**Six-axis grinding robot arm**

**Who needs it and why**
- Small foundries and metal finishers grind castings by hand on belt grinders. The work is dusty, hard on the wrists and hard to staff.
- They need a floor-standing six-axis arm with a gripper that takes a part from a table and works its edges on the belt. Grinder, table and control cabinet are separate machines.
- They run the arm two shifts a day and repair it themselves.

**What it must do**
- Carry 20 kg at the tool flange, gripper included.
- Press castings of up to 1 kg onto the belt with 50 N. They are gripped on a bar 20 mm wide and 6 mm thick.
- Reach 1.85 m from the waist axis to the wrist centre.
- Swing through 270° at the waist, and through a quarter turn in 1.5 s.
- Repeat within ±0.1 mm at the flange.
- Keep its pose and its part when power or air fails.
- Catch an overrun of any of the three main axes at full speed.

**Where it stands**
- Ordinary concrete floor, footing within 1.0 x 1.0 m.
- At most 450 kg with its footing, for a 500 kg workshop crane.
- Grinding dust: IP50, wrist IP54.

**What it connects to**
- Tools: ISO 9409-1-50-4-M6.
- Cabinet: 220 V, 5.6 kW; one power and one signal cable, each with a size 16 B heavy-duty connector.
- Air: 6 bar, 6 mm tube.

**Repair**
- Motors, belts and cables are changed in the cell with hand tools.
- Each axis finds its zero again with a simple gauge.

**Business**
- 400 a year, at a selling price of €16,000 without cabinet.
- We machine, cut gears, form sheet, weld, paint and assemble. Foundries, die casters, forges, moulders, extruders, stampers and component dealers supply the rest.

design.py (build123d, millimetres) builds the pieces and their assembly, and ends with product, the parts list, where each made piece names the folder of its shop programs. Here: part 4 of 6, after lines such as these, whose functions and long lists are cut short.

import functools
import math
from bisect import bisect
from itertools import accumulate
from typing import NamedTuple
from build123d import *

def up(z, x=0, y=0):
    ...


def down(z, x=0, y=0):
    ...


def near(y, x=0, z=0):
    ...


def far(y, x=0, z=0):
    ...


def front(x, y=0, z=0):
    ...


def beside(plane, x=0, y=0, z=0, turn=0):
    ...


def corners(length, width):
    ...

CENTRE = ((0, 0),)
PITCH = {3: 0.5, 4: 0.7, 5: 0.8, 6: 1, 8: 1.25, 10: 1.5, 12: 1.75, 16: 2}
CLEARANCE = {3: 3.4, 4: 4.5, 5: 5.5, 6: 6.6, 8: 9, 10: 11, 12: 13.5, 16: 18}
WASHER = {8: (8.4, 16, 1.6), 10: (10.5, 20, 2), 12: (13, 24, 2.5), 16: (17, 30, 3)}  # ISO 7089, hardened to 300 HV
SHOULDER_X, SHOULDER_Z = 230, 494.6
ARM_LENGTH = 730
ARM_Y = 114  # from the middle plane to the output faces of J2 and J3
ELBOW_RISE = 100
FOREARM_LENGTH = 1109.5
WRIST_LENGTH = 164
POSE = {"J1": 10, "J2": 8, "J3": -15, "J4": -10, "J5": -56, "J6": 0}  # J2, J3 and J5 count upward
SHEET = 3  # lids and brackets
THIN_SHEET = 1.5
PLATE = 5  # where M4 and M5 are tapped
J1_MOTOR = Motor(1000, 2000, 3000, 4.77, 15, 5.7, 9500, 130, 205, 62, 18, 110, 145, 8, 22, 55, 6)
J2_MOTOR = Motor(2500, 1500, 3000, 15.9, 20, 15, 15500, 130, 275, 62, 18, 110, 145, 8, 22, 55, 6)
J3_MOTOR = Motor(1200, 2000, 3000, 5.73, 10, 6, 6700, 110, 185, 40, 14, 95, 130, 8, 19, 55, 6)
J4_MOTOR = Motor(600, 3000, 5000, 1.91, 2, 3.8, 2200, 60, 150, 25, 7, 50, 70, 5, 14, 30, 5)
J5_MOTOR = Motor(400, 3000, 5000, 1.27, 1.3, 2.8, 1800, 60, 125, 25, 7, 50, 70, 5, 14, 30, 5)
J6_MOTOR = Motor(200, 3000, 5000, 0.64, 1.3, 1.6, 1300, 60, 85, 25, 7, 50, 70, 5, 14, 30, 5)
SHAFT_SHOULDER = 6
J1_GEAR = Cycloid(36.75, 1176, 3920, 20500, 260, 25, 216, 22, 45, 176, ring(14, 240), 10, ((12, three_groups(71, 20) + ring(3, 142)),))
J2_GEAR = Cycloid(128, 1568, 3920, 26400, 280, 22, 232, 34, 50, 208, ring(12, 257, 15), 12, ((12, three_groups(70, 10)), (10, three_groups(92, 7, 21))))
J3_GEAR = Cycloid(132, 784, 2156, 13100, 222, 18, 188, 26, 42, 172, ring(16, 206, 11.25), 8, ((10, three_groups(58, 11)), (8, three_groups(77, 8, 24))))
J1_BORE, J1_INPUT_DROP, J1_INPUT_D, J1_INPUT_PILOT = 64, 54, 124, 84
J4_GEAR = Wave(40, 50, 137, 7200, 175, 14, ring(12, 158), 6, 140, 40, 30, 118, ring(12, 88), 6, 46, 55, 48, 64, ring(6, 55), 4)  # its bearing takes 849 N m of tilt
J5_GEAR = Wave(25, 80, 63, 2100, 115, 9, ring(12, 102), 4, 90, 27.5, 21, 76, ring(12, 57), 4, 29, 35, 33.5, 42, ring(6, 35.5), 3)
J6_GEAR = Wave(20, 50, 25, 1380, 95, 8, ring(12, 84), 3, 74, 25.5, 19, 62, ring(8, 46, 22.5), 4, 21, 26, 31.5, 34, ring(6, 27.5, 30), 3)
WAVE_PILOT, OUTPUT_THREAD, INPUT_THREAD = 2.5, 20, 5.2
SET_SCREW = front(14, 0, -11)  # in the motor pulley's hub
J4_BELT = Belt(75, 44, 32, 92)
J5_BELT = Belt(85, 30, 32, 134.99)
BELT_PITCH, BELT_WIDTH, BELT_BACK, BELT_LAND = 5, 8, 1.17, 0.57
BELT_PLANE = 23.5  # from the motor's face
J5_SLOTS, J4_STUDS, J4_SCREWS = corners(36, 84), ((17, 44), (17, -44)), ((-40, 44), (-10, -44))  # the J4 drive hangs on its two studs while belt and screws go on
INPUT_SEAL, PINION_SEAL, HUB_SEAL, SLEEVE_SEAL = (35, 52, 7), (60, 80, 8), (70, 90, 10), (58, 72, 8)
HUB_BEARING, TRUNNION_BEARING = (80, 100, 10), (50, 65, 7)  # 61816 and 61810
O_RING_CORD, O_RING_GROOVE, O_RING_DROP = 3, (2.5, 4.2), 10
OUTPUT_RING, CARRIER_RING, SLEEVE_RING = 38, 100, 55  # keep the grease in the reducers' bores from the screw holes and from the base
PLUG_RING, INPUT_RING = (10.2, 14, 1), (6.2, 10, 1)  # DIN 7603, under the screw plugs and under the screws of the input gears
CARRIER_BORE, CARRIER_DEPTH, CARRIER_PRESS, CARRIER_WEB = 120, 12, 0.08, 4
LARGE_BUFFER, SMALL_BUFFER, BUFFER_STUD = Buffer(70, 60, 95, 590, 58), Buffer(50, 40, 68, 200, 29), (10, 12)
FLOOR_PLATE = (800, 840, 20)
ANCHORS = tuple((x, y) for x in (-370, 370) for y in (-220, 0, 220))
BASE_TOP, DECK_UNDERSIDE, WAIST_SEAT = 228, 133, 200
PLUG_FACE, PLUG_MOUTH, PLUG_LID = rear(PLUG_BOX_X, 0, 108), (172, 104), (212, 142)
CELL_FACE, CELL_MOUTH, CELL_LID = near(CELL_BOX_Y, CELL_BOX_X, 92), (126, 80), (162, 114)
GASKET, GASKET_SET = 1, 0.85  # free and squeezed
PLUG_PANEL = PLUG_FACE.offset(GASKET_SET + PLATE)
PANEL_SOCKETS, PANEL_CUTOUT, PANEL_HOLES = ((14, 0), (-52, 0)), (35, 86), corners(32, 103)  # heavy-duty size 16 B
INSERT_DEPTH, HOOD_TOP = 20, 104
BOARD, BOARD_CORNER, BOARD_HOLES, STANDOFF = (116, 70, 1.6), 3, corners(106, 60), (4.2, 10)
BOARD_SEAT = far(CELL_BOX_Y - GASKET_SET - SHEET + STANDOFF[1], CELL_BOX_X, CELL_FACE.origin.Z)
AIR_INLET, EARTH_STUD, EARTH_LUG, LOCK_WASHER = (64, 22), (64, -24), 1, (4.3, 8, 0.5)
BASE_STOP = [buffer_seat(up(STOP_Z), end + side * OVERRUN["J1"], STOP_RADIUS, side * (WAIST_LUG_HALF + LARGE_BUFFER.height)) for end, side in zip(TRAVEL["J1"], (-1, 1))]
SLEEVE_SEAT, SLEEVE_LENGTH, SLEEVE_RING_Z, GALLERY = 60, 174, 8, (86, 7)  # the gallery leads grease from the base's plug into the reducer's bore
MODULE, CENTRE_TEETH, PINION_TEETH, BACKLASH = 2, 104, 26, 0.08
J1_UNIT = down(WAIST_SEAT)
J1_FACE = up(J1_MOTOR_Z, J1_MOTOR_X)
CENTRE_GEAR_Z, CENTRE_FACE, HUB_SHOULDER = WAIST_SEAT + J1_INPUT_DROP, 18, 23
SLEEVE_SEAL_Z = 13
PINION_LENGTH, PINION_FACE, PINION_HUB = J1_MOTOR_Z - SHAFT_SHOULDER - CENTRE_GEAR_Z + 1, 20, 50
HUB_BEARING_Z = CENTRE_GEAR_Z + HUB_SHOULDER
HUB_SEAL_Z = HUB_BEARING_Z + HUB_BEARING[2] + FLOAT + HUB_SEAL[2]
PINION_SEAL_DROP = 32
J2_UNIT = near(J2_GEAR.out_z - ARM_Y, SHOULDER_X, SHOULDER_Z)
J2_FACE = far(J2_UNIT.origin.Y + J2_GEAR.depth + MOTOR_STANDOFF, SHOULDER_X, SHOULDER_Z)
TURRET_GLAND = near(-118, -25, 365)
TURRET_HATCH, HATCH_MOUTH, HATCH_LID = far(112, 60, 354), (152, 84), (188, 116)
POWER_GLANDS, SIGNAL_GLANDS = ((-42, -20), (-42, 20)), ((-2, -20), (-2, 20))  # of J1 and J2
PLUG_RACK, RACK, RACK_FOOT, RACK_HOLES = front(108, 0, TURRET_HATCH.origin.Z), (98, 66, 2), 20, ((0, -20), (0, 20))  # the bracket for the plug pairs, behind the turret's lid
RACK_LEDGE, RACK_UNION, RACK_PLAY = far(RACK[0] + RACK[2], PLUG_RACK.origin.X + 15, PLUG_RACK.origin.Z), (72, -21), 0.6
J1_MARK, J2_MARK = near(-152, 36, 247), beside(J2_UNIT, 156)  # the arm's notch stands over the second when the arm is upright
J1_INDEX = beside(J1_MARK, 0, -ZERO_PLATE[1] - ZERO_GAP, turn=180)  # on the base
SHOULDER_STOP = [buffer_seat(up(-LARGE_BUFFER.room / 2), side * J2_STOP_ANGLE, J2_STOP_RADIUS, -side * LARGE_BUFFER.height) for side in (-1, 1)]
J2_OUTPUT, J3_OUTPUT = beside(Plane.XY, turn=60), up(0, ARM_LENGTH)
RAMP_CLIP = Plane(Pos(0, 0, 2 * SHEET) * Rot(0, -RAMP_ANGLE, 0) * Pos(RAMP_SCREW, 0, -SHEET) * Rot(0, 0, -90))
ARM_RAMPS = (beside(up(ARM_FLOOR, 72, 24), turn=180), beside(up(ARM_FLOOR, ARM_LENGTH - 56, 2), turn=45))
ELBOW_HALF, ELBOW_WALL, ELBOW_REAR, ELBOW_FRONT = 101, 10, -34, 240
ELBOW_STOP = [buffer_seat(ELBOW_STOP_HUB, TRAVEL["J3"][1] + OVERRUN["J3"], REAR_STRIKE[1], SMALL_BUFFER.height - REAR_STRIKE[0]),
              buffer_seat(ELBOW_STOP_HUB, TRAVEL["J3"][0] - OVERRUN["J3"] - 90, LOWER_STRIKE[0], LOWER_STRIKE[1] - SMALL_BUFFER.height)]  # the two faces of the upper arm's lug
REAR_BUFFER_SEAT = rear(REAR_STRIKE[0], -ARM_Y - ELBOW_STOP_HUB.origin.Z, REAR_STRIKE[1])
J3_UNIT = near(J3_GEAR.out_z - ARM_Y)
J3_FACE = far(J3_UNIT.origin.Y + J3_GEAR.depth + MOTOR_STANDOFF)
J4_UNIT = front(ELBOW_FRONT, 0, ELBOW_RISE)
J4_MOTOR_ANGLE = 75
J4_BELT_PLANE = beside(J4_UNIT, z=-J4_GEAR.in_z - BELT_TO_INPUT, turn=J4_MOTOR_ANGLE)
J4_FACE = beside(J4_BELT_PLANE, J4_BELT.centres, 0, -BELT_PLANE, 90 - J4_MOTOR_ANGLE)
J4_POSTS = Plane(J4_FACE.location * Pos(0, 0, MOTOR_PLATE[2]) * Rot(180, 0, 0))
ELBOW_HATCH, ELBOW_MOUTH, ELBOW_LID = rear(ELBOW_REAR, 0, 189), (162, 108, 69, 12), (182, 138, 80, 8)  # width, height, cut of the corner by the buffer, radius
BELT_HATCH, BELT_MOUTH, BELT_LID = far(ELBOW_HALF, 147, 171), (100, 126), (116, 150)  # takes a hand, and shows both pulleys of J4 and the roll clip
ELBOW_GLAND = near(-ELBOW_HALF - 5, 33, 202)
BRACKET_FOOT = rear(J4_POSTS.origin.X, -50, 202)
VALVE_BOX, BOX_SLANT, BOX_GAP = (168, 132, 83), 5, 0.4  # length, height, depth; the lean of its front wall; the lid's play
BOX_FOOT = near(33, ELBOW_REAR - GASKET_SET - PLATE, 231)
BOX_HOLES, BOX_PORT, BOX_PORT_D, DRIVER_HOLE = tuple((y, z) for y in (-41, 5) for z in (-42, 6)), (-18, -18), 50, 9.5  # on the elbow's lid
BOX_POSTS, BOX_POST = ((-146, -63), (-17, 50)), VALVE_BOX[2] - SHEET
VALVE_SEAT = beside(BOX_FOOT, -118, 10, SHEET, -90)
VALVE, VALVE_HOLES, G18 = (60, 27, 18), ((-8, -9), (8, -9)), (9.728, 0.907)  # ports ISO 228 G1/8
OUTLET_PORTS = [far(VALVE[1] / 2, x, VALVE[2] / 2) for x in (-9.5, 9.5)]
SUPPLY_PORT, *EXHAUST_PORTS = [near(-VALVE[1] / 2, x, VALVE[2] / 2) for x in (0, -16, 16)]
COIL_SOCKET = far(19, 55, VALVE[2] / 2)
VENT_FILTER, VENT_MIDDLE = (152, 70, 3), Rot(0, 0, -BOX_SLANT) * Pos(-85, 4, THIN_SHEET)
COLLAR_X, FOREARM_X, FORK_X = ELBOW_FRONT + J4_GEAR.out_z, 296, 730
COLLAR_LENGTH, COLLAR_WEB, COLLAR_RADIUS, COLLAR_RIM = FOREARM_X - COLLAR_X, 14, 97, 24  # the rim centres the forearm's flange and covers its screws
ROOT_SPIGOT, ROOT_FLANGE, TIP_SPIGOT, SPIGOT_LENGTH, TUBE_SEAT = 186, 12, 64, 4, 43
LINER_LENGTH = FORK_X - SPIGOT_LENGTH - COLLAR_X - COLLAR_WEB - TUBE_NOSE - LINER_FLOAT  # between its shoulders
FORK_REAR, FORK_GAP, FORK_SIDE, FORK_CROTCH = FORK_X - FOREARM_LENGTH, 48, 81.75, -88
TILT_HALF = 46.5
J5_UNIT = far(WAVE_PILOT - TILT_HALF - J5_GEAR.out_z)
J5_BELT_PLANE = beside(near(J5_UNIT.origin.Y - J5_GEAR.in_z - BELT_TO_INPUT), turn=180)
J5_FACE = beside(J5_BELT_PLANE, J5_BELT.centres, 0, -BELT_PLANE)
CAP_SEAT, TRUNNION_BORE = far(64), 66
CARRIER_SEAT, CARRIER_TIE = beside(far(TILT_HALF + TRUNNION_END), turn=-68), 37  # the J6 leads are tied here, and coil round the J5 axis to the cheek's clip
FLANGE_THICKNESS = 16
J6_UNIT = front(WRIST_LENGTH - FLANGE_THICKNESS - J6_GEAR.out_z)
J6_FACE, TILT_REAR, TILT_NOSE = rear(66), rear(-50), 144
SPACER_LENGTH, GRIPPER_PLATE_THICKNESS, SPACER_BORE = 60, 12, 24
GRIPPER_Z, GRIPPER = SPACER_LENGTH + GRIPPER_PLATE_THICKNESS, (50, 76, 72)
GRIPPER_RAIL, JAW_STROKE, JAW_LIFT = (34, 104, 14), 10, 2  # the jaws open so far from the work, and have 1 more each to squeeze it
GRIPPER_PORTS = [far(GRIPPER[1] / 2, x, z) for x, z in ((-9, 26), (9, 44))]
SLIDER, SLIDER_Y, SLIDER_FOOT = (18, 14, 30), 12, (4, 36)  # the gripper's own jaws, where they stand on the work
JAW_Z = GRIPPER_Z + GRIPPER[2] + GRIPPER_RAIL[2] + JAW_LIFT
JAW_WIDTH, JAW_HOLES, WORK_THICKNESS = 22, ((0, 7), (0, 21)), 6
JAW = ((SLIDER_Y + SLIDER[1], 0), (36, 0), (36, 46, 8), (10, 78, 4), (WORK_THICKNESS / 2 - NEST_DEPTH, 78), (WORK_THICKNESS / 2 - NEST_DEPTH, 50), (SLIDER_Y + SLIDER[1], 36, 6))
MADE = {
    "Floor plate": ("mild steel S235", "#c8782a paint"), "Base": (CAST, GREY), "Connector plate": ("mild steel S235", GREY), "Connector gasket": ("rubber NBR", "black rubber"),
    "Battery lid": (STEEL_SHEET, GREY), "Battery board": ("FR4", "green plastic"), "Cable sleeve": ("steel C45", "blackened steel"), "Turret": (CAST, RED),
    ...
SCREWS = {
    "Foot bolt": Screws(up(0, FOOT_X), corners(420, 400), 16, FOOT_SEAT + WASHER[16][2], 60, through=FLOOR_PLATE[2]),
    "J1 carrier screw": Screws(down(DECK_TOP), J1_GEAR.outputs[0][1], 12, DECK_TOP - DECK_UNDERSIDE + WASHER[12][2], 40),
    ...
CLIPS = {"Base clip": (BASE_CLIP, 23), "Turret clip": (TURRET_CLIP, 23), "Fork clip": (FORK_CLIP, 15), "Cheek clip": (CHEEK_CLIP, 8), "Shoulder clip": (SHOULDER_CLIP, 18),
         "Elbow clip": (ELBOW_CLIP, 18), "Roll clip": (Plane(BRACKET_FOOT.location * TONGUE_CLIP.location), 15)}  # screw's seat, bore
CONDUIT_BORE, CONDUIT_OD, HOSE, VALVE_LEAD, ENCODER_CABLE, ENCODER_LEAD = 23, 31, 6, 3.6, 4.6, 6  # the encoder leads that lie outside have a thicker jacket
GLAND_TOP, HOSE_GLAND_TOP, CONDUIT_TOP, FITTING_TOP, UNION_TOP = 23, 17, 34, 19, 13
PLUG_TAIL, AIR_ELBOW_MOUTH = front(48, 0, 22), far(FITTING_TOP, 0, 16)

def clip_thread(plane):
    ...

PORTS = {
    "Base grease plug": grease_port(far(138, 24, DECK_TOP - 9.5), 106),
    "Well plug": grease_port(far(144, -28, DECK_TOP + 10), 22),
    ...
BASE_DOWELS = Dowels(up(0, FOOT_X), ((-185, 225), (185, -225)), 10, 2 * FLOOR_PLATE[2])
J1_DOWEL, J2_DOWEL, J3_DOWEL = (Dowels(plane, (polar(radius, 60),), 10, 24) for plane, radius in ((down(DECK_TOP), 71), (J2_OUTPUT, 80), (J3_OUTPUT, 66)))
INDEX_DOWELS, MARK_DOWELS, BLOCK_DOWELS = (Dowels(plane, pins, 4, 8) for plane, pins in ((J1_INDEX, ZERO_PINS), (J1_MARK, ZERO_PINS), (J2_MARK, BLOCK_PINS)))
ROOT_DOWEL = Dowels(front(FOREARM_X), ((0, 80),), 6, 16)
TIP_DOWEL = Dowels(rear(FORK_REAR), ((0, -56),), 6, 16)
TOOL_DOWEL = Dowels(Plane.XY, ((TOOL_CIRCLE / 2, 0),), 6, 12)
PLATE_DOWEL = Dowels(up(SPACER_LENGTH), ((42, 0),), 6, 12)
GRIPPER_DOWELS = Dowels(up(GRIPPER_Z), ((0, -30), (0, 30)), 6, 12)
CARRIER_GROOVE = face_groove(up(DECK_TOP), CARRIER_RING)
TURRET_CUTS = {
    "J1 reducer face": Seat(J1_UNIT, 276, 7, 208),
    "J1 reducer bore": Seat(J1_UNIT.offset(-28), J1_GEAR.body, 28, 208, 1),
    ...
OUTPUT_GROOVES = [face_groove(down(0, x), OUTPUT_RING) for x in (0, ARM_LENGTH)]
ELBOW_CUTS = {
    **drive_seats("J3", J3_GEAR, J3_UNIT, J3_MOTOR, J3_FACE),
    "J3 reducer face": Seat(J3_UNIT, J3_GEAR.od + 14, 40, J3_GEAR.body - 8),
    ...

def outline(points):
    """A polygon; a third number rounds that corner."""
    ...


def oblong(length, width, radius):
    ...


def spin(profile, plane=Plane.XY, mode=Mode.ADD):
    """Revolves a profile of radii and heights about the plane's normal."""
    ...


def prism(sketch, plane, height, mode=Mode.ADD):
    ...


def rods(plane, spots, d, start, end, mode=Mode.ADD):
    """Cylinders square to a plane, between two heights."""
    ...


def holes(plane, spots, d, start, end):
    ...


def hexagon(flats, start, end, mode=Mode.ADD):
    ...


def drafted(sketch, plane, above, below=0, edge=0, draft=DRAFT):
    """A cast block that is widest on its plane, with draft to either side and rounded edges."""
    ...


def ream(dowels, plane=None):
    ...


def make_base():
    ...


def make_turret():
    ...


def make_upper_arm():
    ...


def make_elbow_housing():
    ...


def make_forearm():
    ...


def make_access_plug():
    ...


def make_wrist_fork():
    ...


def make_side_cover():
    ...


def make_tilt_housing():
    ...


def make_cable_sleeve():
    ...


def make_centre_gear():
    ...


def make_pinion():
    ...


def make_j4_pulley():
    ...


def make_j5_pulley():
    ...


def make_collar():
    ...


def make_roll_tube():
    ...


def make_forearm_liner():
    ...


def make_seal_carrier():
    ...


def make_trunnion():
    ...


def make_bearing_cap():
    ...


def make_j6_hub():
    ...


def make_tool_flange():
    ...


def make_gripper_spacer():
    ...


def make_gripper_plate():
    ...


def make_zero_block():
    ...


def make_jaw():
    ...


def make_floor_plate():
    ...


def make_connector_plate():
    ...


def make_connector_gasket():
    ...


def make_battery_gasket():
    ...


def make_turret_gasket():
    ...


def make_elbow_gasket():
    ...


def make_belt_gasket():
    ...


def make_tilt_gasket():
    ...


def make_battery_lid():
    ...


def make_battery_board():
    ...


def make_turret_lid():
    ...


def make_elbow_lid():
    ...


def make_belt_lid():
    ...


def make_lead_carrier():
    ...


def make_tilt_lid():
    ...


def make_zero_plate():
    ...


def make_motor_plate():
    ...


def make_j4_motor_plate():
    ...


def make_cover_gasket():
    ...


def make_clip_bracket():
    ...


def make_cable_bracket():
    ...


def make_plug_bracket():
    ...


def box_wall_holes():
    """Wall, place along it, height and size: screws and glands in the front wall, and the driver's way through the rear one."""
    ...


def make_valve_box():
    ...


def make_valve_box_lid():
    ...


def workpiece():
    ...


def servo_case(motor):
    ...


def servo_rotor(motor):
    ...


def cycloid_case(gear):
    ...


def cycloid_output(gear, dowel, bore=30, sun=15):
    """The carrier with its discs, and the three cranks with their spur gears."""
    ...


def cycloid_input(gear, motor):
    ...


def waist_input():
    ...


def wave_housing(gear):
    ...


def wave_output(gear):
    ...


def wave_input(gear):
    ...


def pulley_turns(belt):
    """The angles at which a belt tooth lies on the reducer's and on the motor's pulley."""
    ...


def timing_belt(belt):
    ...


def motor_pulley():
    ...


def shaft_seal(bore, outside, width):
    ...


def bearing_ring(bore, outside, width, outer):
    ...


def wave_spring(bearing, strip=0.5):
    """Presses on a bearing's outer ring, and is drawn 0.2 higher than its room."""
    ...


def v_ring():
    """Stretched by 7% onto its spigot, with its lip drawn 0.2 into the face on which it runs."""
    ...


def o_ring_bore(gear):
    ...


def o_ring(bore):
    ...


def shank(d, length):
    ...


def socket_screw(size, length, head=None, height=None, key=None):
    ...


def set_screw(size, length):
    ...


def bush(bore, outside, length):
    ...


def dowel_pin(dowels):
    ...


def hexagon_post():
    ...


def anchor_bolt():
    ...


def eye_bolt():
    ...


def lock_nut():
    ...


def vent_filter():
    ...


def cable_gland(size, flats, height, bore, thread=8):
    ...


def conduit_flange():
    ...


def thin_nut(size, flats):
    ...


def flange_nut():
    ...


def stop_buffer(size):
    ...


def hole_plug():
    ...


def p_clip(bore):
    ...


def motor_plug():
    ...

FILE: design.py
def panel_socket():
    with BuildPart() as socket:
        prism(oblong(43, 113, 4), Plane.XY, 4)
        prism(oblong(39, 93, 4), Plane.XY, 25)
        prism(oblong(PANEL_CUTOUT[0] - 1, PANEL_CUTOUT[1] - 1, 2), down(0), INSERT_DEPTH)
        prism(outline(((-8, 8, 3), (8, 8, 3), (26, 24, 3), (-8, 24, 3))), front(-23), 46)  # the locking lever
        holes(Plane.XY, PANEL_HOLES, CLEARANCE[4], 0, 4)
    return socket.part


def panel_hood():
    with BuildPart() as hood:
        add(drafted(oblong(43, 93, 6), up(25), 52, edge=4, draft=3))
        hexagon(30, 77, 84)
        spin(((0, 84), (14.5, 84), (14.5, HOOD_TOP, 5), (0, HOOD_TOP)))
    return hood.part


def air_fitting(size, thread):
    with BuildPart() as fitting:
        shank(size, thread)
        hexagon(12, 0, 4)
        spin(((0, 4), (5.9, 4), (5.9, 16), (4.5, 16), (4.5, 17.5), (5.5, 17.5), (5.5, FITTING_TOP), (0, FITTING_TOP)))
        holes(Plane.XY, CENTRE, HOSE, 2, FITTING_TOP)
        hexagon(2.5, -thread, 2, Mode.SUBTRACT)
    return fitting.part


def air_elbow():
    with BuildPart() as fitting:
        shank(G18[0], 6)
        hexagon(12, 0, 5)
        spin(((0, 5), (5.5, 5), (5.5, 23, 3), (0, 23)))
        rods(AIR_ELBOW_MOUTH, CENTRE, 10, -FITTING_TOP, 0)
        holes(AIR_ELBOW_MOUTH, CENTRE, HOSE, -FITTING_TOP, 0)
        holes(Plane.XY, CENTRE, 4, -6, 17)
    return fitting.part


def air_union():
    with BuildPart() as union:
        shank(14, FITTING_TOP)
        hexagon(17, 0, 5)
        rods(Plane.XY, CENTRE, 12, 5, UNION_TOP)
        holes(Plane.XY, CENTRE, HOSE, -FITTING_TOP, UNION_TOP)
    return union.part


def silencer():
    with BuildPart() as plug:
        shank(G18[0], 6)
        hexagon(12, 0, 4)
        spin(((0, 4), (5, 4), (4, 9, 1), (0, 9)))
    return plug.part

def solenoid_valve():
    length, tall, thick = VALVE
    with BuildPart() as valve:
        prism(oblong(length, tall, 1), Plane.XY, thick)
        prism(oblong(length + 17, tall - 1, 1), up(0.3, 3.5), thick - 0.6)
        prism(oblong(26, 26, 2), up(0.2, 54.9), thick - 0.4)
        prism(oblong(12, 9, 1), COIL_SOCKET.offset(-7), 7)
        holes(Plane.XY, VALVE_HOLES, 3.3, 0, thick)
        for port in (*OUTLET_PORTS, SUPPLY_PORT, *EXHAUST_PORTS):
            holes(port, CENTRE, G18[0], -8, 0)
    return valve.part


def slider_foot(play=0):
    return outline(((-9 - play, -10 - play), (9 + play, -10 - play), (9 + play, -5 + play), (5 + play, -5 + play), (5 + play, 1), (-5 - play, 1), (-5 - play, -5 + play), (-9 - play, -5 + play)))


def gripper_body():
    width, depth, height = GRIPPER
    top, reach = height + GRIPPER_RAIL[2], SLIDER_FOOT[1] + JAW_STROKE
    with BuildPart() as body:
        prism(oblong(width, depth, 4), Plane.XY, height)
        prism(oblong(*GRIPPER_RAIL[:2], 1), up(height), GRIPPER_RAIL[2])
        for side in (0, 180):
            prism(slider_foot(0.04), Plane(Rot(0, 0, side) * near(reach, 0, top).location), reach - SLIDER_FOOT[0] + 1, Mode.SUBTRACT)
        holes(Plane.XY, corners(width - 2, 24), 4, 0, height)  # grooves for cylinder switches
        holes(Plane.XY, SCREWS["Gripper screw"].spots, 6, 0, 13)
        ream(GRIPPER_DOWELS, Plane.XY)
        for port in GRIPPER_PORTS:
            holes(port, CENTRE, 5, -6, 0)
    return body.part


def gripper_slider():
    with BuildPart() as slider:
        prism(slider_foot(), near(SLIDER_FOOT[1]), SLIDER_FOOT[1] - SLIDER_FOOT[0])
        with Locations((0, SLIDER_Y, 0.5)):
            Box(*SLIDER, align=(Align.CENTER, Align.MIN, Align.MIN))
        holes(far(JAW[0][0], 0, JAW_LIFT), SCREWS["Jaw screw"].spots, 6, -SLIDER[1], 0)
    return slider.part


def about(plane, angle):
    return plane.location * Rot(0, 0, angle) * plane.location.inverse()


def facing(plane, turn=0):
    """The frame of a unit that is seated face down on a plane."""
    return Plane(plane.location * Rot(180, 0, 0) * Rot(0, 0, turn))


BASE = Pos(0, 0, FLOOR_PLATE[2])
TURRET = BASE * Rot(0, 0, POSE["J1"])
SHOULDER = TURRET * Pos(SHOULDER_X, 0, SHOULDER_Z) * Rot(0, -POSE["J2"], 0)
ARM = SHOULDER * beside(near(-ARM_Y), turn=90).location
ELBOW = SHOULDER * Pos(0, 0, ARM_LENGTH) * Rot(0, -POSE["J3"], 0)
ROLL = ELBOW * Pos(0, 0, ELBOW_RISE) * Rot(POSE["J4"], 0, 0)
FORK = ROLL * Pos(FOREARM_LENGTH, 0, 0)
TILT = FORK * Rot(0, -POSE["J5"], 0)
TOOL = TILT * beside(front(WRIST_LENGTH), turn=POSE["J6"]).location
J4_INPUT = ELBOW * about(J4_UNIT, J4_MOTOR_ANGLE + pulley_turns(J4_BELT)[0])
J5_INPUT = FORK * about(J5_BELT_PLANE, 180 + pulley_turns(J5_BELT)[0])
J4_DRIVER = ELBOW * beside(J4_BELT_PLANE, J4_BELT.centres, turn=pulley_turns(J4_BELT)[1]).location
J5_DRIVER = FORK * beside(J5_BELT_PLANE, J5_BELT.centres, turn=pulley_turns(J5_BELT)[1]).location
J1_ROTOR = TURRET * facing(J1_FACE, 180 / PINION_TEETH).location
MOTORS = {"J1": (J1_MOTOR, TURRET * facing(J1_FACE, -90).location), "J2": (J2_MOTOR, TURRET * facing(J2_FACE, 180).location), "J3": (J3_MOTOR, ELBOW * facing(J3_FACE, 90).location),
          "J4": (J4_MOTOR, ELBOW * beside(J4_FACE, turn=180).location), "J5": (J5_MOTOR, FORK * J5_FACE.location), "J6": (J6_MOTOR, TILT * facing(J6_FACE).location)}
MOTOR_PLUGS = [MOTORS[axis][1] * beside(socket, turn=turn).location for axis, turn in (("J1", 90), ("J2", 0), ("J3", 180)) for socket in MOTORS[axis][0].sockets]
CLIP_FRAMES = {"Base clip": BASE, "Turret clip": TURRET, "Fork clip": FORK, "Cheek clip": FORK, "Shoulder clip": TURRET, "Elbow clip": ELBOW, "Roll clip": ELBOW}
EARTH_FRAMES = {"Earth screw": BASE, "Base earth screw": BASE}
BUFFERS = [BASE * seat.location for seat in BASE_STOP] + [ARM * seat.location for seat in SHOULDER_STOP]
ELBOW_BUFFERS = [ELBOW * REAR_BUFFER_SEAT.location, ARM * ELBOW_STOP[1].location]
CARRIER_FRAMES = [TURRET * TURRET_CUTS["J2 carrier seat"].plane.location, ELBOW * ELBOW_CUTS["J3 carrier seat"].plane.location]
ACCESS_FRAMES = [ROLL * beside(front(FOREARM_X), x, y, turn=math.degrees(math.atan2(y, x))).location for x, y in SCREWS["Forearm screw"].spots]
UNION_SEAT = facing(beside(PLUG_RACK, *RACK_UNION))
DRIVER_HOLES = [ELBOW * BOX_FOOT.location * wall.location * front(2 * SHEET, along, height).location for wall, along, height, d in box_wall_holes() if d == DRIVER_HOLE]
CONDUIT_CLIPS = [ARM * ramp.location * RAMP_CLIP.location for ramp in ARM_RAMPS]
VALVE_FRAME, GRIPPER_FRAME = ELBOW * VALVE_SEAT.location, TOOL * Pos(0, 0, GRIPPER_Z)
BOX_LID_FRAME = ELBOW * facing(BOX_FOOT.offset(VALVE_BOX[2] + THIN_SHEET)).location
JAW_FRAMES = (TOOL, TOOL * Rot(0, 0, 180))


def placed(frame, plane, piece, spots=CENTRE, z=0):
    return [frame * plane.location * Pos(x, y, z) * piece for x, y in spots]


def screwed(frame, screws):
    screws = SCREWS[screws] if isinstance(screws, str) else screws
    return placed(frame, screws.plane, socket_screw(screws.size, screws.length), screws.spots, screws.grip)


def washered(frame, name, washer=None):
    screws = SCREWS[name]
    washer = washer or WASHER[screws.size]
    return placed(frame, screws.plane, bush(*washer), screws.spots, screws.grip - washer[2])


def fitted(frame, name, piece):
    return placed(frame, PORTS[name].plane, piece, PORTS[name].spots, PORTS[name].grip)


def ringed(frame, name):
    return placed(frame, PORTS[name].plane, bush(*PLUG_RING), PORTS[name].spots)


def pinned(frame, dowels):
    return placed(frame, dowels.plane, dowel_pin(dowels), dowels.spots, -dowels.length / 2)


def clipped(name):
    return placed(CLIP_FRAMES[name], CLIPS[name][0], p_clip(CLIPS[name][1]))


if __name__ == "__main__":
    cover, cover_gasket, zero_plate, clip_bracket, jaw = make_side_cover(), make_cover_gasket(), make_zero_plate(), make_clip_bracket(), make_jaw()
    seal_carrier, access_plug, slider = make_seal_carrier(), make_access_plug(), gripper_slider()
    grease_plug, blanking_screw, plug, pulley, grub = socket_screw(10, 8, 14, 3, 5), socket_screw(5, 6), motor_plug(), motor_pulley(), set_screw(4, 5)
    gland, power_gland, conduit_gland, conduit_clip = cable_gland(20, 24, GLAND_TOP, ENCODER_LEAD), cable_gland(25, 30, GLAND_TOP, 11), conduit_flange(), p_clip(CONDUIT_OD)
    buffer, elbow_buffer, box_plug = stop_buffer(LARGE_BUFFER), stop_buffer(SMALL_BUFFER), hole_plug()
    hose_gland, lock_washer, output_ring, clip_nut = cable_gland(12, 15, HOSE_GLAND_TOP, HOSE), bush(*LOCK_WASHER), o_ring(OUTPUT_RING), lock_nut()
    valve_fitting, gripper_fitting, muffler = air_fitting(G18[0], 6), air_fitting(5, 4), silencer()
    assembly = Compound(children=[
        BASE * make_floor_plate(),  # Floor plate-1
        *placed(BASE, Plane.XY, anchor_bolt(), ANCHORS),  # Anchor bolt
        *pinned(BASE, BASE_DOWELS),  # Base dowel
        BASE * make_base(),  # Base-1
        *washered(BASE, "Foot bolt"),  # Foot washer
        *screwed(BASE, "Foot bolt"),  # Foot bolt
        *screwed(BASE, "J1 carrier screw"),  # J1 carrier screw
        *placed(BASE, J1_UNIT, cycloid_output(J1_GEAR, J1_DOWEL, J1_BORE, 42.3)),  # J1 reducer carrier
        BASE * Pos(0, 0, DECK_UNDERSIDE) * make_cable_sleeve(),  # Cable sleeve-1
        *washered(BASE, "J1 carrier screw"),  # J1 carrier washer
        *pinned(BASE, J1_DOWEL),  # J1 dowel
        *placed(BASE, CARRIER_GROOVE.plane, o_ring(CARRIER_RING), z=CARRIER_GROOVE.height / 2),  # Carrier O-ring
        *placed(BASE, up(DECK_UNDERSIDE), o_ring(SLEEVE_RING), z=SLEEVE_RING_Z),  # Sleeve O-ring
        *fitted(BASE, "Base grease plug", grease_plug),  # Base grease plug
        *ringed(BASE, "Base grease plug"),  # Base grease plug ring
        *fitted(BASE, "Well plug", grease_plug),  # Well plug
        *ringed(BASE, "Well plug"),  # Well plug ring
        *[frame * buffer for frame in BUFFERS],  # Buffer
        *[frame * elbow_buffer for frame in ELBOW_BUFFERS],  # Elbow buffer
        *screwed(BASE, "J1 index screw"),  # J1 index screw
        *pinned(BASE, INDEX_DOWELS),  # Index dowel
        *placed(BASE, PLUG_FACE, make_connector_gasket()),  # Connector gasket
        *placed(BASE, PLUG_FACE, make_connector_plate(), z=GASKET_SET),  # Connector plate
        *placed(BASE, PLUG_PANEL, panel_socket(), PANEL_SOCKETS),  # Panel socket
        *placed(BASE, PLUG_PANEL, panel_hood(), PANEL_SOCKETS),  # Plug hood
        *placed(BASE, PLUG_PANEL, air_union(), [AIR_INLET]),  # Air inlet
        *placed(BASE, CELL_FACE, make_battery_gasket()),  # Battery gasket
        *placed(BASE, CELL_FACE, make_battery_lid(), z=GASKET_SET),  # Battery lid
        *placed(BASE, BOARD_SEAT, bush(3, *STANDOFF), BOARD_HOLES, -STANDOFF[1]),  # Board standoff
        *placed(BASE, BOARD_SEAT, make_battery_board()),  # Battery board
        *screwed(BASE, "Sleeve screw"),  # Sleeve screw
        *screwed(BASE, "Connector plate screw"),  # Connector plate screw
        *screwed(BASE, "Socket screw"),  # Socket screw
        *[frame * SCREWS[name].plane.offset(EARTH_LUG).location * lock_washer for name, frame in EARTH_FRAMES.items()],  # Earth lock washer
        *screwed(BASE, "Base earth screw"),  # Base earth screw
        *screwed(BASE, "Earth screw"),  # Earth screw
        *screwed(BASE, "Battery lid screw"),  # Battery lid screw
        *screwed(BASE, "Board screw"),  # Board screw
        TURRET * make_turret(),  # Turret-1
        TURRET * Pos(0, 0, BASE_TOP) * v_ring(),  # Waist seal-1
        *placed(TURRET, J1_UNIT, cycloid_case(J1_GEAR)),  # J1 reducer case
        *placed(TURRET, J1_UNIT, waist_input()),  # J1 reducer input
        *placed(TURRET, J1_UNIT, o_ring(o_ring_bore(J1_GEAR)), z=-O_RING_DROP),  # J1 O-ring
        TURRET * Pos(0, 0, CENTRE_GEAR_Z) * make_centre_gear(),  # Centre gear-1
        TURRET * Pos(0, 0, HUB_BEARING_Z) * bearing_ring(*HUB_BEARING, outer=True),  # Hub bearing outer ring-1
        TURRET * Pos(0, 0, HUB_BEARING_Z) * bearing_ring(*HUB_BEARING, outer=False),  # Hub bearing inner ring-1
        *placed(TURRET, down(HUB_SEAL_Z), shaft_seal(*HUB_SEAL)),  # Hub seal
        *placed(TURRET, up(HUB_BEARING_Z), wave_spring(HUB_BEARING), z=HUB_BEARING[2] - 0.1),  # Hub wave spring
        *placed(TURRET, down(CENTRE_GEAR_Z + SLEEVE_SEAL_Z), shaft_seal(*SLEEVE_SEAL)),  # Sleeve seal
        *placed(TURRET, facing(J1_FACE), shaft_seal(*PINION_SEAL), z=PINION_SEAL_DROP - PINION_SEAL[2]),  # Pinion seal
        MOTORS["J1"][1] * servo_case(J1_MOTOR),  # J1 motor-1
        J1_ROTOR * servo_rotor(J1_MOTOR),  # J1 rotor-1
        J1_ROTOR * Pos(0, 0, SHAFT_SHOULDER) * make_pinion(),  # Pinion-1
        J1_ROTOR * Pos(0, 0, SHAFT_SHOULDER + PINION_HUB) * bush(6.6, 28, 3),  # Pinion washer-1
        *placed(TURRET, J2_UNIT, cycloid_case(J2_GEAR)),  # J2 reducer case
        *placed(ARM, J2_OUTPUT, cycloid_output(J2_GEAR, J2_DOWEL), z=-J2_GEAR.out_z),  # J2 reducer output
        *placed(TURRET, J2_UNIT, cycloid_input(J2_GEAR, J2_MOTOR)),  # J2 input gear
        *placed(TURRET, J2_UNIT, o_ring(o_ring_bore(J2_GEAR)), z=-O_RING_DROP),  # J2 O-ring
        *[frame * seal_carrier for frame in CARRIER_FRAMES],  # Seal carrier
        *placed(CARRIER_FRAMES[0], up(CARRIER_WEB), shaft_seal(*INPUT_SEAL)),  # J2 input seal
        MOTORS["J2"][1] * servo_case(J2_MOTOR),  # J2 motor-1
        *placed(TURRET, facing(J2_FACE), servo_rotor(J2_MOTOR)),  # J2 rotor
        *placed(TURRET, TURRET_HATCH, make_turret_gasket()),  # Turret gasket
        *placed(TURRET, TURRET_HATCH, make_turret_lid(), z=GASKET_SET),  # Turret lid
        *fitted(TURRET, "Power gland", power_gland),  # Power gland
        *fitted(TURRET, "Signal gland", gland),  # Signal gland
        *placed(TURRET, TURRET_HATCH, thin_nut(25, 32), POWER_GLANDS, GASKET_SET),  # Power gland nut
        *placed(TURRET, TURRET_HATCH, thin_nut(20, 26), SIGNAL_GLANDS, GASKET_SET),  # Gland nut
        *placed(TURRET, PLUG_RACK, make_plug_bracket()),  # Plug bracket
        *screwed(TURRET, "Plug bracket screw"),  # Plug bracket screw
        *placed(TURRET, UNION_SEAT, air_union()),  # Air union
        *placed(TURRET, UNION_SEAT, thin_nut(14, 17), z=-RACK[2]),  # Union nut
        *placed(TURRET, TURRET_GLAND, conduit_gland),  # Shoulder conduit gland
        *screwed(TURRET, "Shoulder gland screw"),  # Shoulder gland screw
        *[frame * plane.location * zero_plate for frame, plane in ((TURRET, J1_MARK), (BASE, J1_INDEX))],  # Zero plate
        *placed(TURRET, J2_MARK, make_zero_block()),  # Zero block
        *pinned(TURRET, MARK_DOWELS),  # Mark dowel
        *pinned(TURRET, BLOCK_DOWELS),  # Block dowel
        *fitted(TURRET, "J1 grease plug", grease_plug),  # J1 grease plug
        *ringed(TURRET, "J1 grease plug"),  # J1 grease plug ring
        *fitted(TURRET, "J2 grease plug", grease_plug),  # J2 grease plug
        *ringed(TURRET, "J2 grease plug"),  # J2 grease plug ring
        *screwed(TURRET, "J1 case screw"),  # J1 case screw
        *screwed(TURRET, "Centre gear screw"),  # Centre gear screw
        *screwed(TURRET, "J1 motor screw"),  # J1 motor screw
        *screwed(TURRET, "Pinion screw"),  # Pinion screw
        *screwed(TURRET, "J2 case screw"),  # J2 case screw
        *screwed(TURRET, "J2 motor screw"),  # J2 motor screw
        *screwed(TURRET, "J2 input screw"),  # J2 input screw
        *washered(TURRET, "J2 input screw", INPUT_RING),  # J2 input ring
        *screwed(TURRET, "Turret lid screw"),  # Turret lid screw
        *screwed(TURRET, "J1 mark screw"),  # J1 mark screw
        *screwed(TURRET, "J2 mark screw"),  # J2 mark screw
        ARM * make_upper_arm(),  # Upper arm-1
        *pinned(ARM, J2_DOWEL),  # J2 dowel
        *pinned(ARM, J3_DOWEL),  # J3 dowel
        *washered(ARM, "J2 inner screw"),  # J2 inner washer
        *washered(ARM, "J2 outer screw"),  # J2 outer washer
        *washered(ARM, "J3 inner screw"),  # J3 inner washer
        *washered(ARM, "J3 outer screw"),  # J3 outer washer
        *[ARM * groove.plane.offset(groove.height / 2).location * output_ring for groove in OUTPUT_GROOVES],  # Output O-ring
        *fitted(ARM, "Arm grease plug", grease_plug),  # Arm grease plug
        *ringed(ARM, "Arm grease plug"),  # Arm grease plug ring
        *[ARM * ramp.location * clip_bracket for ramp in ARM_RAMPS],  # Clip bracket
        *[frame * conduit_clip for frame in CONDUIT_CLIPS],  # Conduit clip
        *[frame * Pos(0, 0, 2) * socket_screw(5, 12) for frame in CONDUIT_CLIPS],  # Conduit clip screw
        *[frame * down(-SHEET).location * clip_nut for frame in CONDUIT_CLIPS],  # Conduit clip nut
        *screwed(ARM, "J2 inner screw"),  # J2 inner screw
        *screwed(ARM, "J2 outer screw"),  # J2 outer screw
        *screwed(ARM, "J3 inner screw"),  # J3 inner screw
        *screwed(ARM, "J3 outer screw"),  # J3 outer screw
        *screwed(ARM, "Clip bracket screw"),  # Clip bracket screw
        ELBOW * make_elbow_housing(),  # Elbow housing-1
        *placed(ELBOW, J3_UNIT, cycloid_case(J3_GEAR)),  # J3 reducer case
        *placed(ARM, J3_OUTPUT, cycloid_output(J3_GEAR, J3_DOWEL), z=-J3_GEAR.out_z),  # J3 reducer output
        *placed(ELBOW, J3_UNIT, cycloid_input(J3_GEAR, J3_MOTOR)),  # J3 input gear
        *placed(ELBOW, J3_UNIT, o_ring(o_ring_bore(J3_GEAR)), z=-O_RING_DROP),  # J3 O-ring
        *placed(CARRIER_FRAMES[1], up(CARRIER_WEB), shaft_seal(*INPUT_SEAL)),  # J3 input seal
        MOTORS["J3"][1] * servo_case(J3_MOTOR),  # J3 motor-1
        *placed(ELBOW, facing(J3_FACE), servo_rotor(J3_MOTOR)),  # J3 rotor
        *[frame * plug for frame in MOTOR_PLUGS],  # Motor plug
        *placed(ELBOW, J4_UNIT, wave_housing(J4_GEAR)),  # J4 reducer housing
        *placed(ROLL, front(ELBOW_FRONT), wave_output(J4_GEAR)),  # J4 reducer output
        *placed(J4_INPUT, J4_UNIT, wave_input(J4_GEAR)),  # J4 wave generator
        *placed(J4_INPUT, SCREWS["J4 pulley screw"].plane, make_j4_pulley()),  # J4 pulley
        *screwed(J4_INPUT, "J4 pulley screw"),  # J4 pulley screw
        MOTORS["J4"][1] * servo_case(J4_MOTOR),  # J4 motor-1
        J4_DRIVER * Pos(0, 0, -BELT_PLANE) * servo_rotor(J4_MOTOR),  # J4 rotor-1
        *placed(ELBOW, J4_POSTS, make_j4_motor_plate()),  # J4 motor plate
        *placed(FORK, J5_FACE, make_motor_plate()),  # Motor plate
        *screwed(ELBOW, "Jack screw"),  # Jack screw
        *placed(ELBOW, BELT_HATCH, make_belt_gasket()),  # Belt gasket
        *placed(ELBOW, BELT_HATCH, make_belt_lid(), z=GASKET_SET),  # Belt lid
        *screwed(ELBOW, "Belt lid screw"),  # Belt lid screw
        *[frame * pulley for frame in (J4_DRIVER, J5_DRIVER)],  # Motor pulley
        *[frame * SET_SCREW.location * grub for frame in (J4_DRIVER, J5_DRIVER)],  # Pulley set screw
        *placed(ELBOW, J4_BELT_PLANE, timing_belt(J4_BELT)),  # J4 belt
        *placed(ELBOW, BRACKET_FOOT, make_cable_bracket()),  # Cable bracket
        *placed(ELBOW, ELBOW_GLAND, conduit_gland),  # Elbow conduit gland
        *screwed(ELBOW, "Elbow gland screw"),  # Elbow gland screw
        *fitted(ELBOW, "Elbow power gland", power_gland),  # Elbow power gland
        *fitted(ELBOW, "Elbow gland", gland),  # Elbow gland
        *fitted(ELBOW, "J3 grease plug", grease_plug),  # J3 grease plug
        *ringed(ELBOW, "J3 grease plug"),  # J3 grease plug ring
        *fitted(ELBOW, "Eye bolt", eye_bolt()),  # Eye bolt
        *fitted(ELBOW, "Elbow blanking screw", blanking_screw),  # Elbow blanking screw
        *placed(ELBOW, ELBOW_HATCH, make_elbow_gasket()),  # Elbow gasket
        *placed(ELBOW, ELBOW_HATCH, make_elbow_lid(), z=GASKET_SET),  # Elbow lid
        *fitted(ELBOW, "Box gland", hose_gland),  # Box gland
        *fitted(ELBOW, "Lead gland", cable_gland(12, 15, HOSE_GLAND_TOP, VALVE_LEAD)),  # Lead gland
        *[frame * box_plug for frame in DRIVER_HOLES],  # Box plug
        *placed(ELBOW, BOX_FOOT, make_valve_box()),  # Valve box
        *placed(ELBOW, BOX_FOOT, hexagon_post(), BOX_POSTS, SHEET),  # Box post
        BOX_LID_FRAME * make_valve_box_lid(),  # Valve box lid-1
        BOX_LID_FRAME * VENT_MIDDLE * vent_filter(),  # Vent filter-1
        VALVE_FRAME * solenoid_valve(),  # Valve-1
        *[VALVE_FRAME * port.location * valve_fitting for port in OUTLET_PORTS],  # Valve fitting
        *[VALVE_FRAME * port.location * muffler for port in EXHAUST_PORTS],  # Silencer
        *placed(VALVE_FRAME, SUPPLY_PORT, air_elbow()),  # Supply elbow
        *screwed(ELBOW, "J3 case screw"),  # J3 case screw
        *screwed(ELBOW, "J3 motor screw"),  # J3 motor screw
        *screwed(ELBOW, "J3 input screw"),  # J3 input screw
        *washered(ELBOW, "J3 input screw", INPUT_RING),  # J3 input ring
        *screwed(ELBOW, "J4 case screw"),  # J4 case screw
        *screwed(ELBOW, "J4 motor screw"),  # J4 motor screw
        *screwed(ELBOW, "J4 plate screw"),  # J4 plate screw
        *fitted(ELBOW, "J4 plate stud", set_screw(5, PORTS["J4 plate stud"].length)),  # J4 plate stud
        *placed(ELBOW, J4_POSTS, flange_nut(), J4_STUDS, PLATE),  # J4 plate nut
        *screwed(ELBOW, "Bracket screw"),  # Bracket screw
        *screwed(ELBOW, "Elbow lid screw"),  # Elbow lid screw
        *screwed(ELBOW, "Valve box screw"),  # Valve box screw
        *screwed(ELBOW, "Box post screw"),  # Box post screw
        *screwed(ELBOW, "Box lid screw"),  # Box lid screw
        *screwed(ELBOW, "Valve screw"),  # Valve screw
        *placed(ROLL, front(COLLAR_X), make_collar()),  # Collar
        *fitted(ROLL, "Collar blanking screw", blanking_screw),  # Collar blanking screw
        *placed(ROLL, front(COLLAR_X + COLLAR_WEB), make_roll_tube()),  # Roll tube
        *pinned(ROLL, ROOT_DOWEL),  # Root dowel
        *placed(ROLL, front(FOREARM_X), make_forearm()),  # Forearm
        *screwed(ROLL, "Collar screw"),  # Collar screw
        *screwed(ROLL, "Roll tube screw"),  # Roll tube screw
        *screwed(ROLL, "Forearm screw"),  # Forearm screw
        *[frame * access_plug for frame in ACCESS_FRAMES],  # Access plug
        *placed(ROLL, front(FORK_X - SPIGOT_LENGTH - LINER_LENGTH), make_forearm_liner()),  # Forearm liner
        FORK * make_wrist_fork(),  # Wrist fork-1
        *pinned(FORK, TIP_DOWEL),  # Tip dowel
        *placed(FORK, J5_UNIT, wave_housing(J5_GEAR)),  # J5 reducer housing
        *placed(TILT, J5_UNIT, wave_output(J5_GEAR)),  # J5 reducer output
        *placed(J5_INPUT, J5_UNIT, wave_input(J5_GEAR)),  # J5 wave generator
        *placed(J5_INPUT, SCREWS["J5 pulley screw"].plane, make_j5_pulley()),  # J5 pulley
        *screwed(J5_INPUT, "J5 pulley screw"),  # J5 pulley screw
        MOTORS["J5"][1] * servo_case(J5_MOTOR),  # J5 motor-1
        J5_DRIVER * Pos(0, 0, -BELT_PLANE) * servo_rotor(J5_MOTOR),  # J5 rotor-1
        *placed(FORK, J5_BELT_PLANE, timing_belt(J5_BELT)),  # J5 belt

        *placed(FORK, CAP_SEAT, make_bearing_cap()),  # Bearing cap
        *placed(FORK, CAP_SEAT, bearing_ring(*TRUNNION_BEARING, outer=True), z=-TRUNNION_BEARING[2]),  # Trunnion bearing outer ring
        *placed(TILT, CAP_SEAT, bearing_ring(*TRUNNION_BEARING, outer=False), z=-TRUNNION_BEARING[2]),  # Trunnion bearing inner ring
        *placed(FORK, CAP_SEAT, wave_spring(TRUNNION_BEARING), z=-0.1),  # Trunnion wave spring
        *fitted(FORK, "Hose gland", hose_gland),  # Hose gland
        *[FORK * side.location * cover_gasket for side in (near(-FORK_SIDE), far(FORK_SIDE))],  # Cover gasket
        *[FORK * side.offset(GASKET_SET).location * cover for side in (near(-FORK_SIDE), far(FORK_SIDE))],  # Side cover
        *screwed(FORK, "Fork screw"),  # Fork screw
        *screwed(FORK, "J5 case screw"),  # J5 case screw
        *screwed(FORK, "J5 motor screw"),  # J5 motor screw
        *screwed(FORK, "J5 plate screw"),  # J5 plate screw
        *screwed(FORK, "Bearing cap screw"),  # Bearing cap screw
        *screwed(FORK, "Near cover screw"),  # Near cover screw
        *screwed(FORK, "Far cover screw"),  # Far cover screw
        TILT * make_tilt_housing(),  # Tilt housing-1
        *placed(TILT, far(TILT_HALF), make_trunnion()),  # Trunnion
        *placed(TILT, CARRIER_SEAT, make_lead_carrier()),  # Lead carrier
        *screwed(TILT, "Carrier screw"),  # Carrier screw
        *placed(TILT, TILT_REAR, make_tilt_gasket()),  # Tilt gasket
        *placed(TILT, TILT_REAR, make_tilt_lid(), z=GASKET_SET),  # Tilt lid
        MOTORS["J6"][1] * servo_case(J6_MOTOR),  # J6 motor-1
        MOTORS["J6"][1] * servo_rotor(J6_MOTOR),  # J6 rotor-1
        *placed(TILT, SCREWS["J6 hub screw"].plane, make_j6_hub()),  # J6 hub
        *placed(TILT, J6_UNIT, wave_housing(J6_GEAR)),  # J6 reducer housing
        *placed(TILT, J6_UNIT, wave_input(J6_GEAR)),  # J6 wave generator
        TOOL * Pos(0, 0, -FLANGE_THICKNESS - J6_GEAR.out_z) * wave_output(J6_GEAR),  # J6 reducer output-1
        *screwed(TILT, "J5 output screw"),  # J5 output screw
        *screwed(TILT, "Trunnion screw"),  # Trunnion screw
        *screwed(TILT, "J6 case screw"),  # J6 case screw
        *screwed(TILT, "J6 hub screw"),  # J6 hub screw
        *screwed(TILT, "J6 motor screw"),  # J6 motor screw
        *screwed(TILT, "Tilt lid screw"),  # Tilt lid screw
        TOOL * Pos(0, 0, -FLANGE_THICKNESS) * make_tool_flange(),  # Tool flange-1
        *pinned(TOOL, TOOL_DOWEL),  # Tool dowel
        *pinned(TOOL, PLATE_DOWEL),  # Plate dowel
        *pinned(TOOL, GRIPPER_DOWELS),  # Gripper dowel
        TOOL * make_gripper_spacer(),  # Gripper spacer-1
        TOOL * Pos(0, 0, SPACER_LENGTH) * make_gripper_plate(),  # Gripper plate-1
        GRIPPER_FRAME * gripper_body(),  # Gripper-1
        *[GRIPPER_FRAME * port.location * gripper_fitting for port in GRIPPER_PORTS],  # Gripper fitting
        *[frame * Pos(0, 0, JAW_Z - JAW_LIFT) * slider for frame in JAW_FRAMES],  # Gripper slider
        *[frame * Pos(0, 0, JAW_Z) * jaw for frame in JAW_FRAMES],  # Jaw
        *[screw for frame in JAW_FRAMES for screw in screwed(frame, "Jaw screw")],  # Jaw screw
        *screwed(TOOL, "Tool flange screw"),  # Tool flange screw
        *screwed(TOOL, "Spacer screw"),  # Spacer screw
        *screwed(TOOL, "Gripper plate screw"),  # Gripper plate screw
        *screwed(TOOL, "Gripper screw"),  # Gripper screw
        *placed(TOOL, near(WORK_THICKNESS / 2, 0, JAW_Z + JAW[5][1]), workpiece()),  # Workpiece
        *clipped("Base clip"),  # Base clip
        *clipped("Turret clip"),  # Turret clip
        *clipped("Fork clip"),  # Fork clip
        *clipped("Cheek clip"),  # Cheek clip
        *clipped("Shoulder clip"),  # Shoulder clip
        *clipped("Elbow clip"),  # Elbow clip
        *clipped("Roll clip"),  # Roll clip
        *[screwed(CLIP_FRAMES[name], clip_thread(plane))[0] for name, (plane, _) in CLIPS.items()],  # Clip screw
    ])

    # ------------------------------------------------------------ what each piece is
    pieces = {name: {"folder": name.lower().replace(" ", "_"), "material": material, "finish": finish} for name, (material, finish) in MADE.items()}

    def threads(plane, spots, d, depth, pitch=None, male=False):
        return [{"male": male, "d": d, "pitch": pitch or PITCH[d], "from": list(beside(plane, x, y).origin), "to": list(beside(plane, x, y, -depth).origin)} for x, y in spots]

    def stud(d, length, pitch=None):
        return threads(Plane.XY, CENTRE, d, length, pitch, True)

    def buy(names, what, material, finish, grams, tapped=(), **more):
        for name in names.split(", "):
            pieces[name] = {"bought": what, "material": material, "finish": finish, "grams": round(grams, 2), **({"threads": list(tapped)} if tapped else {}), **more}

    pieces |= {name: {"bought": f"ISO4762 M{screws.size}x{screws.length}"} for name, screws in SCREWS.items()}
    DOWELS = {"Base dowel": (BASE_DOWELS, "Floor plate"), "J1 dowel": (J1_DOWEL, "J1 reducer carrier"), "J2 dowel": (J2_DOWEL, "J2 reducer output"), "J3 dowel": (J3_DOWEL, "J3 reducer output"),
              "Root dowel": (ROOT_DOWEL, "Collar"), "Tip dowel": (TIP_DOWEL, "Wrist fork"), "Tool dowel": (TOOL_DOWEL, "Tool flange"), "Plate dowel": (PLATE_DOWEL, "Gripper spacer"),
              "Gripper dowel": (GRIPPER_DOWELS, "Gripper"), "Index dowel": (INDEX_DOWELS, "Base"), "Mark dowel": (MARK_DOWELS, "Turret"), "Block dowel": (BLOCK_DOWELS, "Turret")}
    WASHERS = {f"{ring_name} washer": SCREWS[f"{ring_name} screw"] for ring_name in ("J1 carrier", "J2 inner", "J2 outer", "J3 inner", "J3 outer")}
    pieces |= {name: {"bought": f"ISO2338 {dowels.d}x{dowels.length}"} for name, (dowels, _) in DOWELS.items()}
    pieces |= {name: {"bought": f"ISO7089 M{screws.size}", "finish": "zinc steel"} for name, screws in WASHERS.items()}
    pieces |= {f"{name} O-ring": {"bought": f"ORING {bore}x{O_RING_CORD}"} for name, bore in (("Output", OUTPUT_RING), ("Carrier", CARRIER_RING), ("Sleeve", SLEEVE_RING))}
    pieces |= {name: {"bought": what} for name, what in (("Clip screw", "ISO4762 M5x10"), ("Conduit clip screw", "ISO4762 M5x12"), ("Conduit clip nut", "ISO7040 M5"), ("Foot washer", "ISO7089 M16"),
                                                         ("Board standoff", "STANDOFF M3x10"), ("Pulley set screw", "ISO4026 M4x5"), ("J4 plate stud", "ISO4026 M5x30"))}
    pieces |= {name: {"bought": "ISO4762 M5x6", "finish": "stainless steel"} for name in ("Elbow blanking screw", "Collar blanking screw")}
    for name in ("J1 motor screw", "Box lid screw"):
        pieces[name]["finish"] = "zinc steel"
    for axis, (motor, _) in MOTORS.items():
        what = f"AC servo motor {motor.frame} frame, 220 V, {motor.watts} W, {motor.torque} N m at {motor.rpm} rpm, {motor.top_rpm} rpm at most, with 24 V brake of {motor.brake} N m and absolute encoder"
        large = motor.frame > 60
        buy(f"{axis} motor", what, "aluminium", "#17181b paint", 0.75 * motor.grams, [t for socket in motor.sockets for t in threads(socket, CENTRE, 23, 12, 1, True)] * large)
        buy(f"{axis} rotor", what, "steel", "bright steel", 0.25 * motor.grams, threads(up(motor.reach), CENTRE, 6, 18) * large)
    for axis, gear, output, gear_input in (("J1", J1_GEAR, "reducer carrier", "reducer input"), ("J2", J2_GEAR, "reducer output", "input gear"), ("J3", J3_GEAR, "reducer output", "input gear")):
        what = f"cycloidal reducer with main bearings, {gear.od} mm, {gear.ratio} to 1, {gear.torque} N m, tilting moment {gear.tilt} N m"
        hub_grams = 1400 if gear is J1_GEAR else 300
        buy(f"{axis} reducer case", what, "alloy steel", "blackened steel", 0.38 * gear.grams)
        buy(f"{axis} {output}", what, "alloy steel", "grey steel", 0.62 * gear.grams - hub_grams, [t for size, spots in gear.outputs for t in threads(up(gear.out_z), spots, size, OUTPUT_THREAD)])
        buy(f"{axis} {gear_input}", what, "alloy steel", "bright steel", hub_grams, threads(down(-J1_INPUT_DROP), SCREWS["Centre gear screw"].spots, 6, 12) * (gear is J1_GEAR))
        pieces[f"{axis} O-ring"] = {"bought": f"ORING {o_ring_bore(gear)}x{O_RING_CORD}"}
    for axis, gear in (("J4", J4_GEAR), ("J5", J5_GEAR), ("J6", J6_GEAR)):
        what = f"strain wave reducer, hollow unit {gear.size} with output pilot, {gear.ratio} to 1, {gear.torque} N m, bore {gear.bore}"
        buy(f"{axis} reducer housing", what, "alloy steel", "grey steel", 0.7 * gear.grams)
        buy(f"{axis} reducer output", what, "bearing steel", "bright steel", 0.21 * gear.grams, threads(up(gear.out_z), gear.out_spots, gear.out_screw, 2 * gear.out_screw))
        buy(f"{axis} wave generator", what, "alloy steel", "bright steel", 0.09 * gear.grams, threads(down(-gear.in_z), gear.in_spots, gear.in_screw, INPUT_THREAD))
    for axis, belt in (("J4", J4_BELT), ("J5", J5_BELT)):
        buy(f"{axis} belt", f"timing belt round-tooth 5 mm, {BELT_WIDTH} wide, endless, {belt.teeth * BELT_PITCH} long, {belt.teeth} teeth", "rubber", "black rubber", belt.teeth / 7, flexible=True)
    for names, size, grams in (("J2 input seal, J3 input seal", INPUT_SEAL, 18), ("Pinion seal", PINION_SEAL, 38), ("Hub seal", HUB_SEAL, 55), ("Sleeve seal", SLEEVE_SEAL, 24)):
        buy(names, "rotary shaft seal {} x {} x {}, type A, fkm".format(*size), "rubber", "black rubber", grams)
    for name, size, kind, grams in (("Hub bearing", HUB_BEARING, "sealed", 76), ("Trunnion bearing", TRUNNION_BEARING, "sealed", 26)):
        buy(f"{name} outer ring, {name} inner ring", "thin section ball bearing {} x {} x {}, radial, {}".format(*size, kind), "bearing steel", "ground steel", grams)
        buy(name.replace("bearing", "wave spring"), f"wave spring washer for ball bearings, bore {size[1]}, strip 0.5", "spring steel", "blackened steel", size[1] / 28, flexible=True)
    buy("Motor pulley", "timing pulley HTD 5M, 32 teeth, 8 mm belt, bore 14, keyway", "aluminium 6061", "aluminium", 75, threads(SET_SCREW, CENTRE, 4, 4.7))
    buy("Earth lock washer", "serrated lock washer DIN 6798 A for M4", "steel", "zinc steel", 0.14)
    buy("Pinion washer", "shaft end washer 6.6 x 28 x 3", "steel", "blackened steel", 14)
    buy("Anchor bolt", "concrete screw anchor 16 x 130, flanged hexagon head", "steel", "blackened steel", 110)
    for name, size, grams in (("Buffer", LARGE_BUFFER, 250), ("Elbow buffer", SMALL_BUFFER, 100)):
        what = f"cellular polyurethane stop buffer {size.d} x {size.height}, {size.joules} J at {size.kilonewtons} kN, on a steel plate with stud M{BUFFER_STUD[0]} x {BUFFER_STUD[1]}"
        buy(name, what, "polyurethane", "black plastic", grams, stud(*BUFFER_STUD))
    buy("Vent filter", "dust filter mat {} x {} x {}".format(*VENT_FILTER), "felt", "dark grey felt", 3)
    SCREW_PLUGS = [name for name in PORTS if name.endswith(" plug")]
    for name in SCREW_PLUGS:
        buy(name, "screw plug DIN908 M10x1, steel, hexagon socket 5", "steel", "zinc steel", 7, stud(10, 8, 1))
        buy(f"{name} ring", "flat sealing ring DIN 7603 10 x 14 x 1, copper, for M10", "copper", "copper", 0.64)
    buy("J2 input ring, J3 input ring", "flat sealing ring DIN 7603 6 x 10 x 1, copper, for M6", "copper", "copper", 0.43)
    buy("J4 plate nut", "serrated flange nut M5, class 8, zinc plated, DIN 6923", "steel", "zinc steel", 2.1, threads(up(5), CENTRE, 5, 5))
    buy("Waist seal", "V-ring seal VL-275, nbr, for shafts of 265 to 290, free bore 247", "rubber", "black rubber", 32)
    buy("Eye bolt", "eye bolt M6", "steel", "zinc steel", 25, stud(6, 10))
    buy("Power gland, Elbow power gland", "black split cable gland M25 x 1.5 for leads with plugs, clamping 8 to 13 mm", "PA6", "black plastic", 18, stud(25, 8, 1.5))
    buy("Signal gland, Elbow gland", "black split cable gland M20 x 1.5 for leads with plugs, clamping 4 to 7 mm", "PA6", "black plastic", 12, stud(20, 8, 1.5))
    buy("Power gland nut", "gland locknut M25 x 1.5", "brass", "nickel", 12, threads(Plane.XY, CENTRE, 25, 4, 1.5))
    buy("Gland nut", "gland locknut M20 x 1.5", "brass", "nickel", 8, threads(Plane.XY, CENTRE, 20, 4, 1.5))
    buy("Hose gland, Box gland, Lead gland", "cable gland M12 x 1.5, low, cable 3.5 to 7 mm, brass", "brass", "nickel", 12, stud(12, 8, 1.5))
    buy("Shoulder conduit gland, Elbow conduit gland", "split flange conduit gland for corrugated conduit 23, four M4 holes", "PA6", "black plastic", 45)
    for name, bore in (*((name, bore) for name, (_, bore) in CLIPS.items()), ("Conduit clip", CONDUIT_OD)):
        buy(name, f"cushioned cable clamp, bore {bore}, 12 wide, for M5", "steel", "black steel", 3 + bore / 3)
    buy("Motor plug", "M23 angled servo plug", "zinc", "black steel", 110, threads(down(-10), CENTRE, 23, 10, 1))
    buy("Panel socket, Plug hood", "heavy-duty connector size 16 B, modular, 4 x 40 A and 20 x 16 A at 400 V, 17 x 10 A, leading earth, bulkhead housing and hood", "aluminium", "#34363b paint", 260)
    buy("Air inlet, Air union", "push-in bulkhead union M14 x 1, 6 mm tube, 10 bar", "brass", "nickel", 28, stud(14, FITTING_TOP, 1))
    buy("Union nut", "bulkhead locknut M14 x 1", "brass", "nickel", 3, threads(Plane.XY, CENTRE, 14, 4, 1))
    buy("Box plug", f"closed rubber grommet for a {DRIVER_HOLE} hole, panel {SHEET}", "rubber", "#e6e6ea plastic", 0.6)
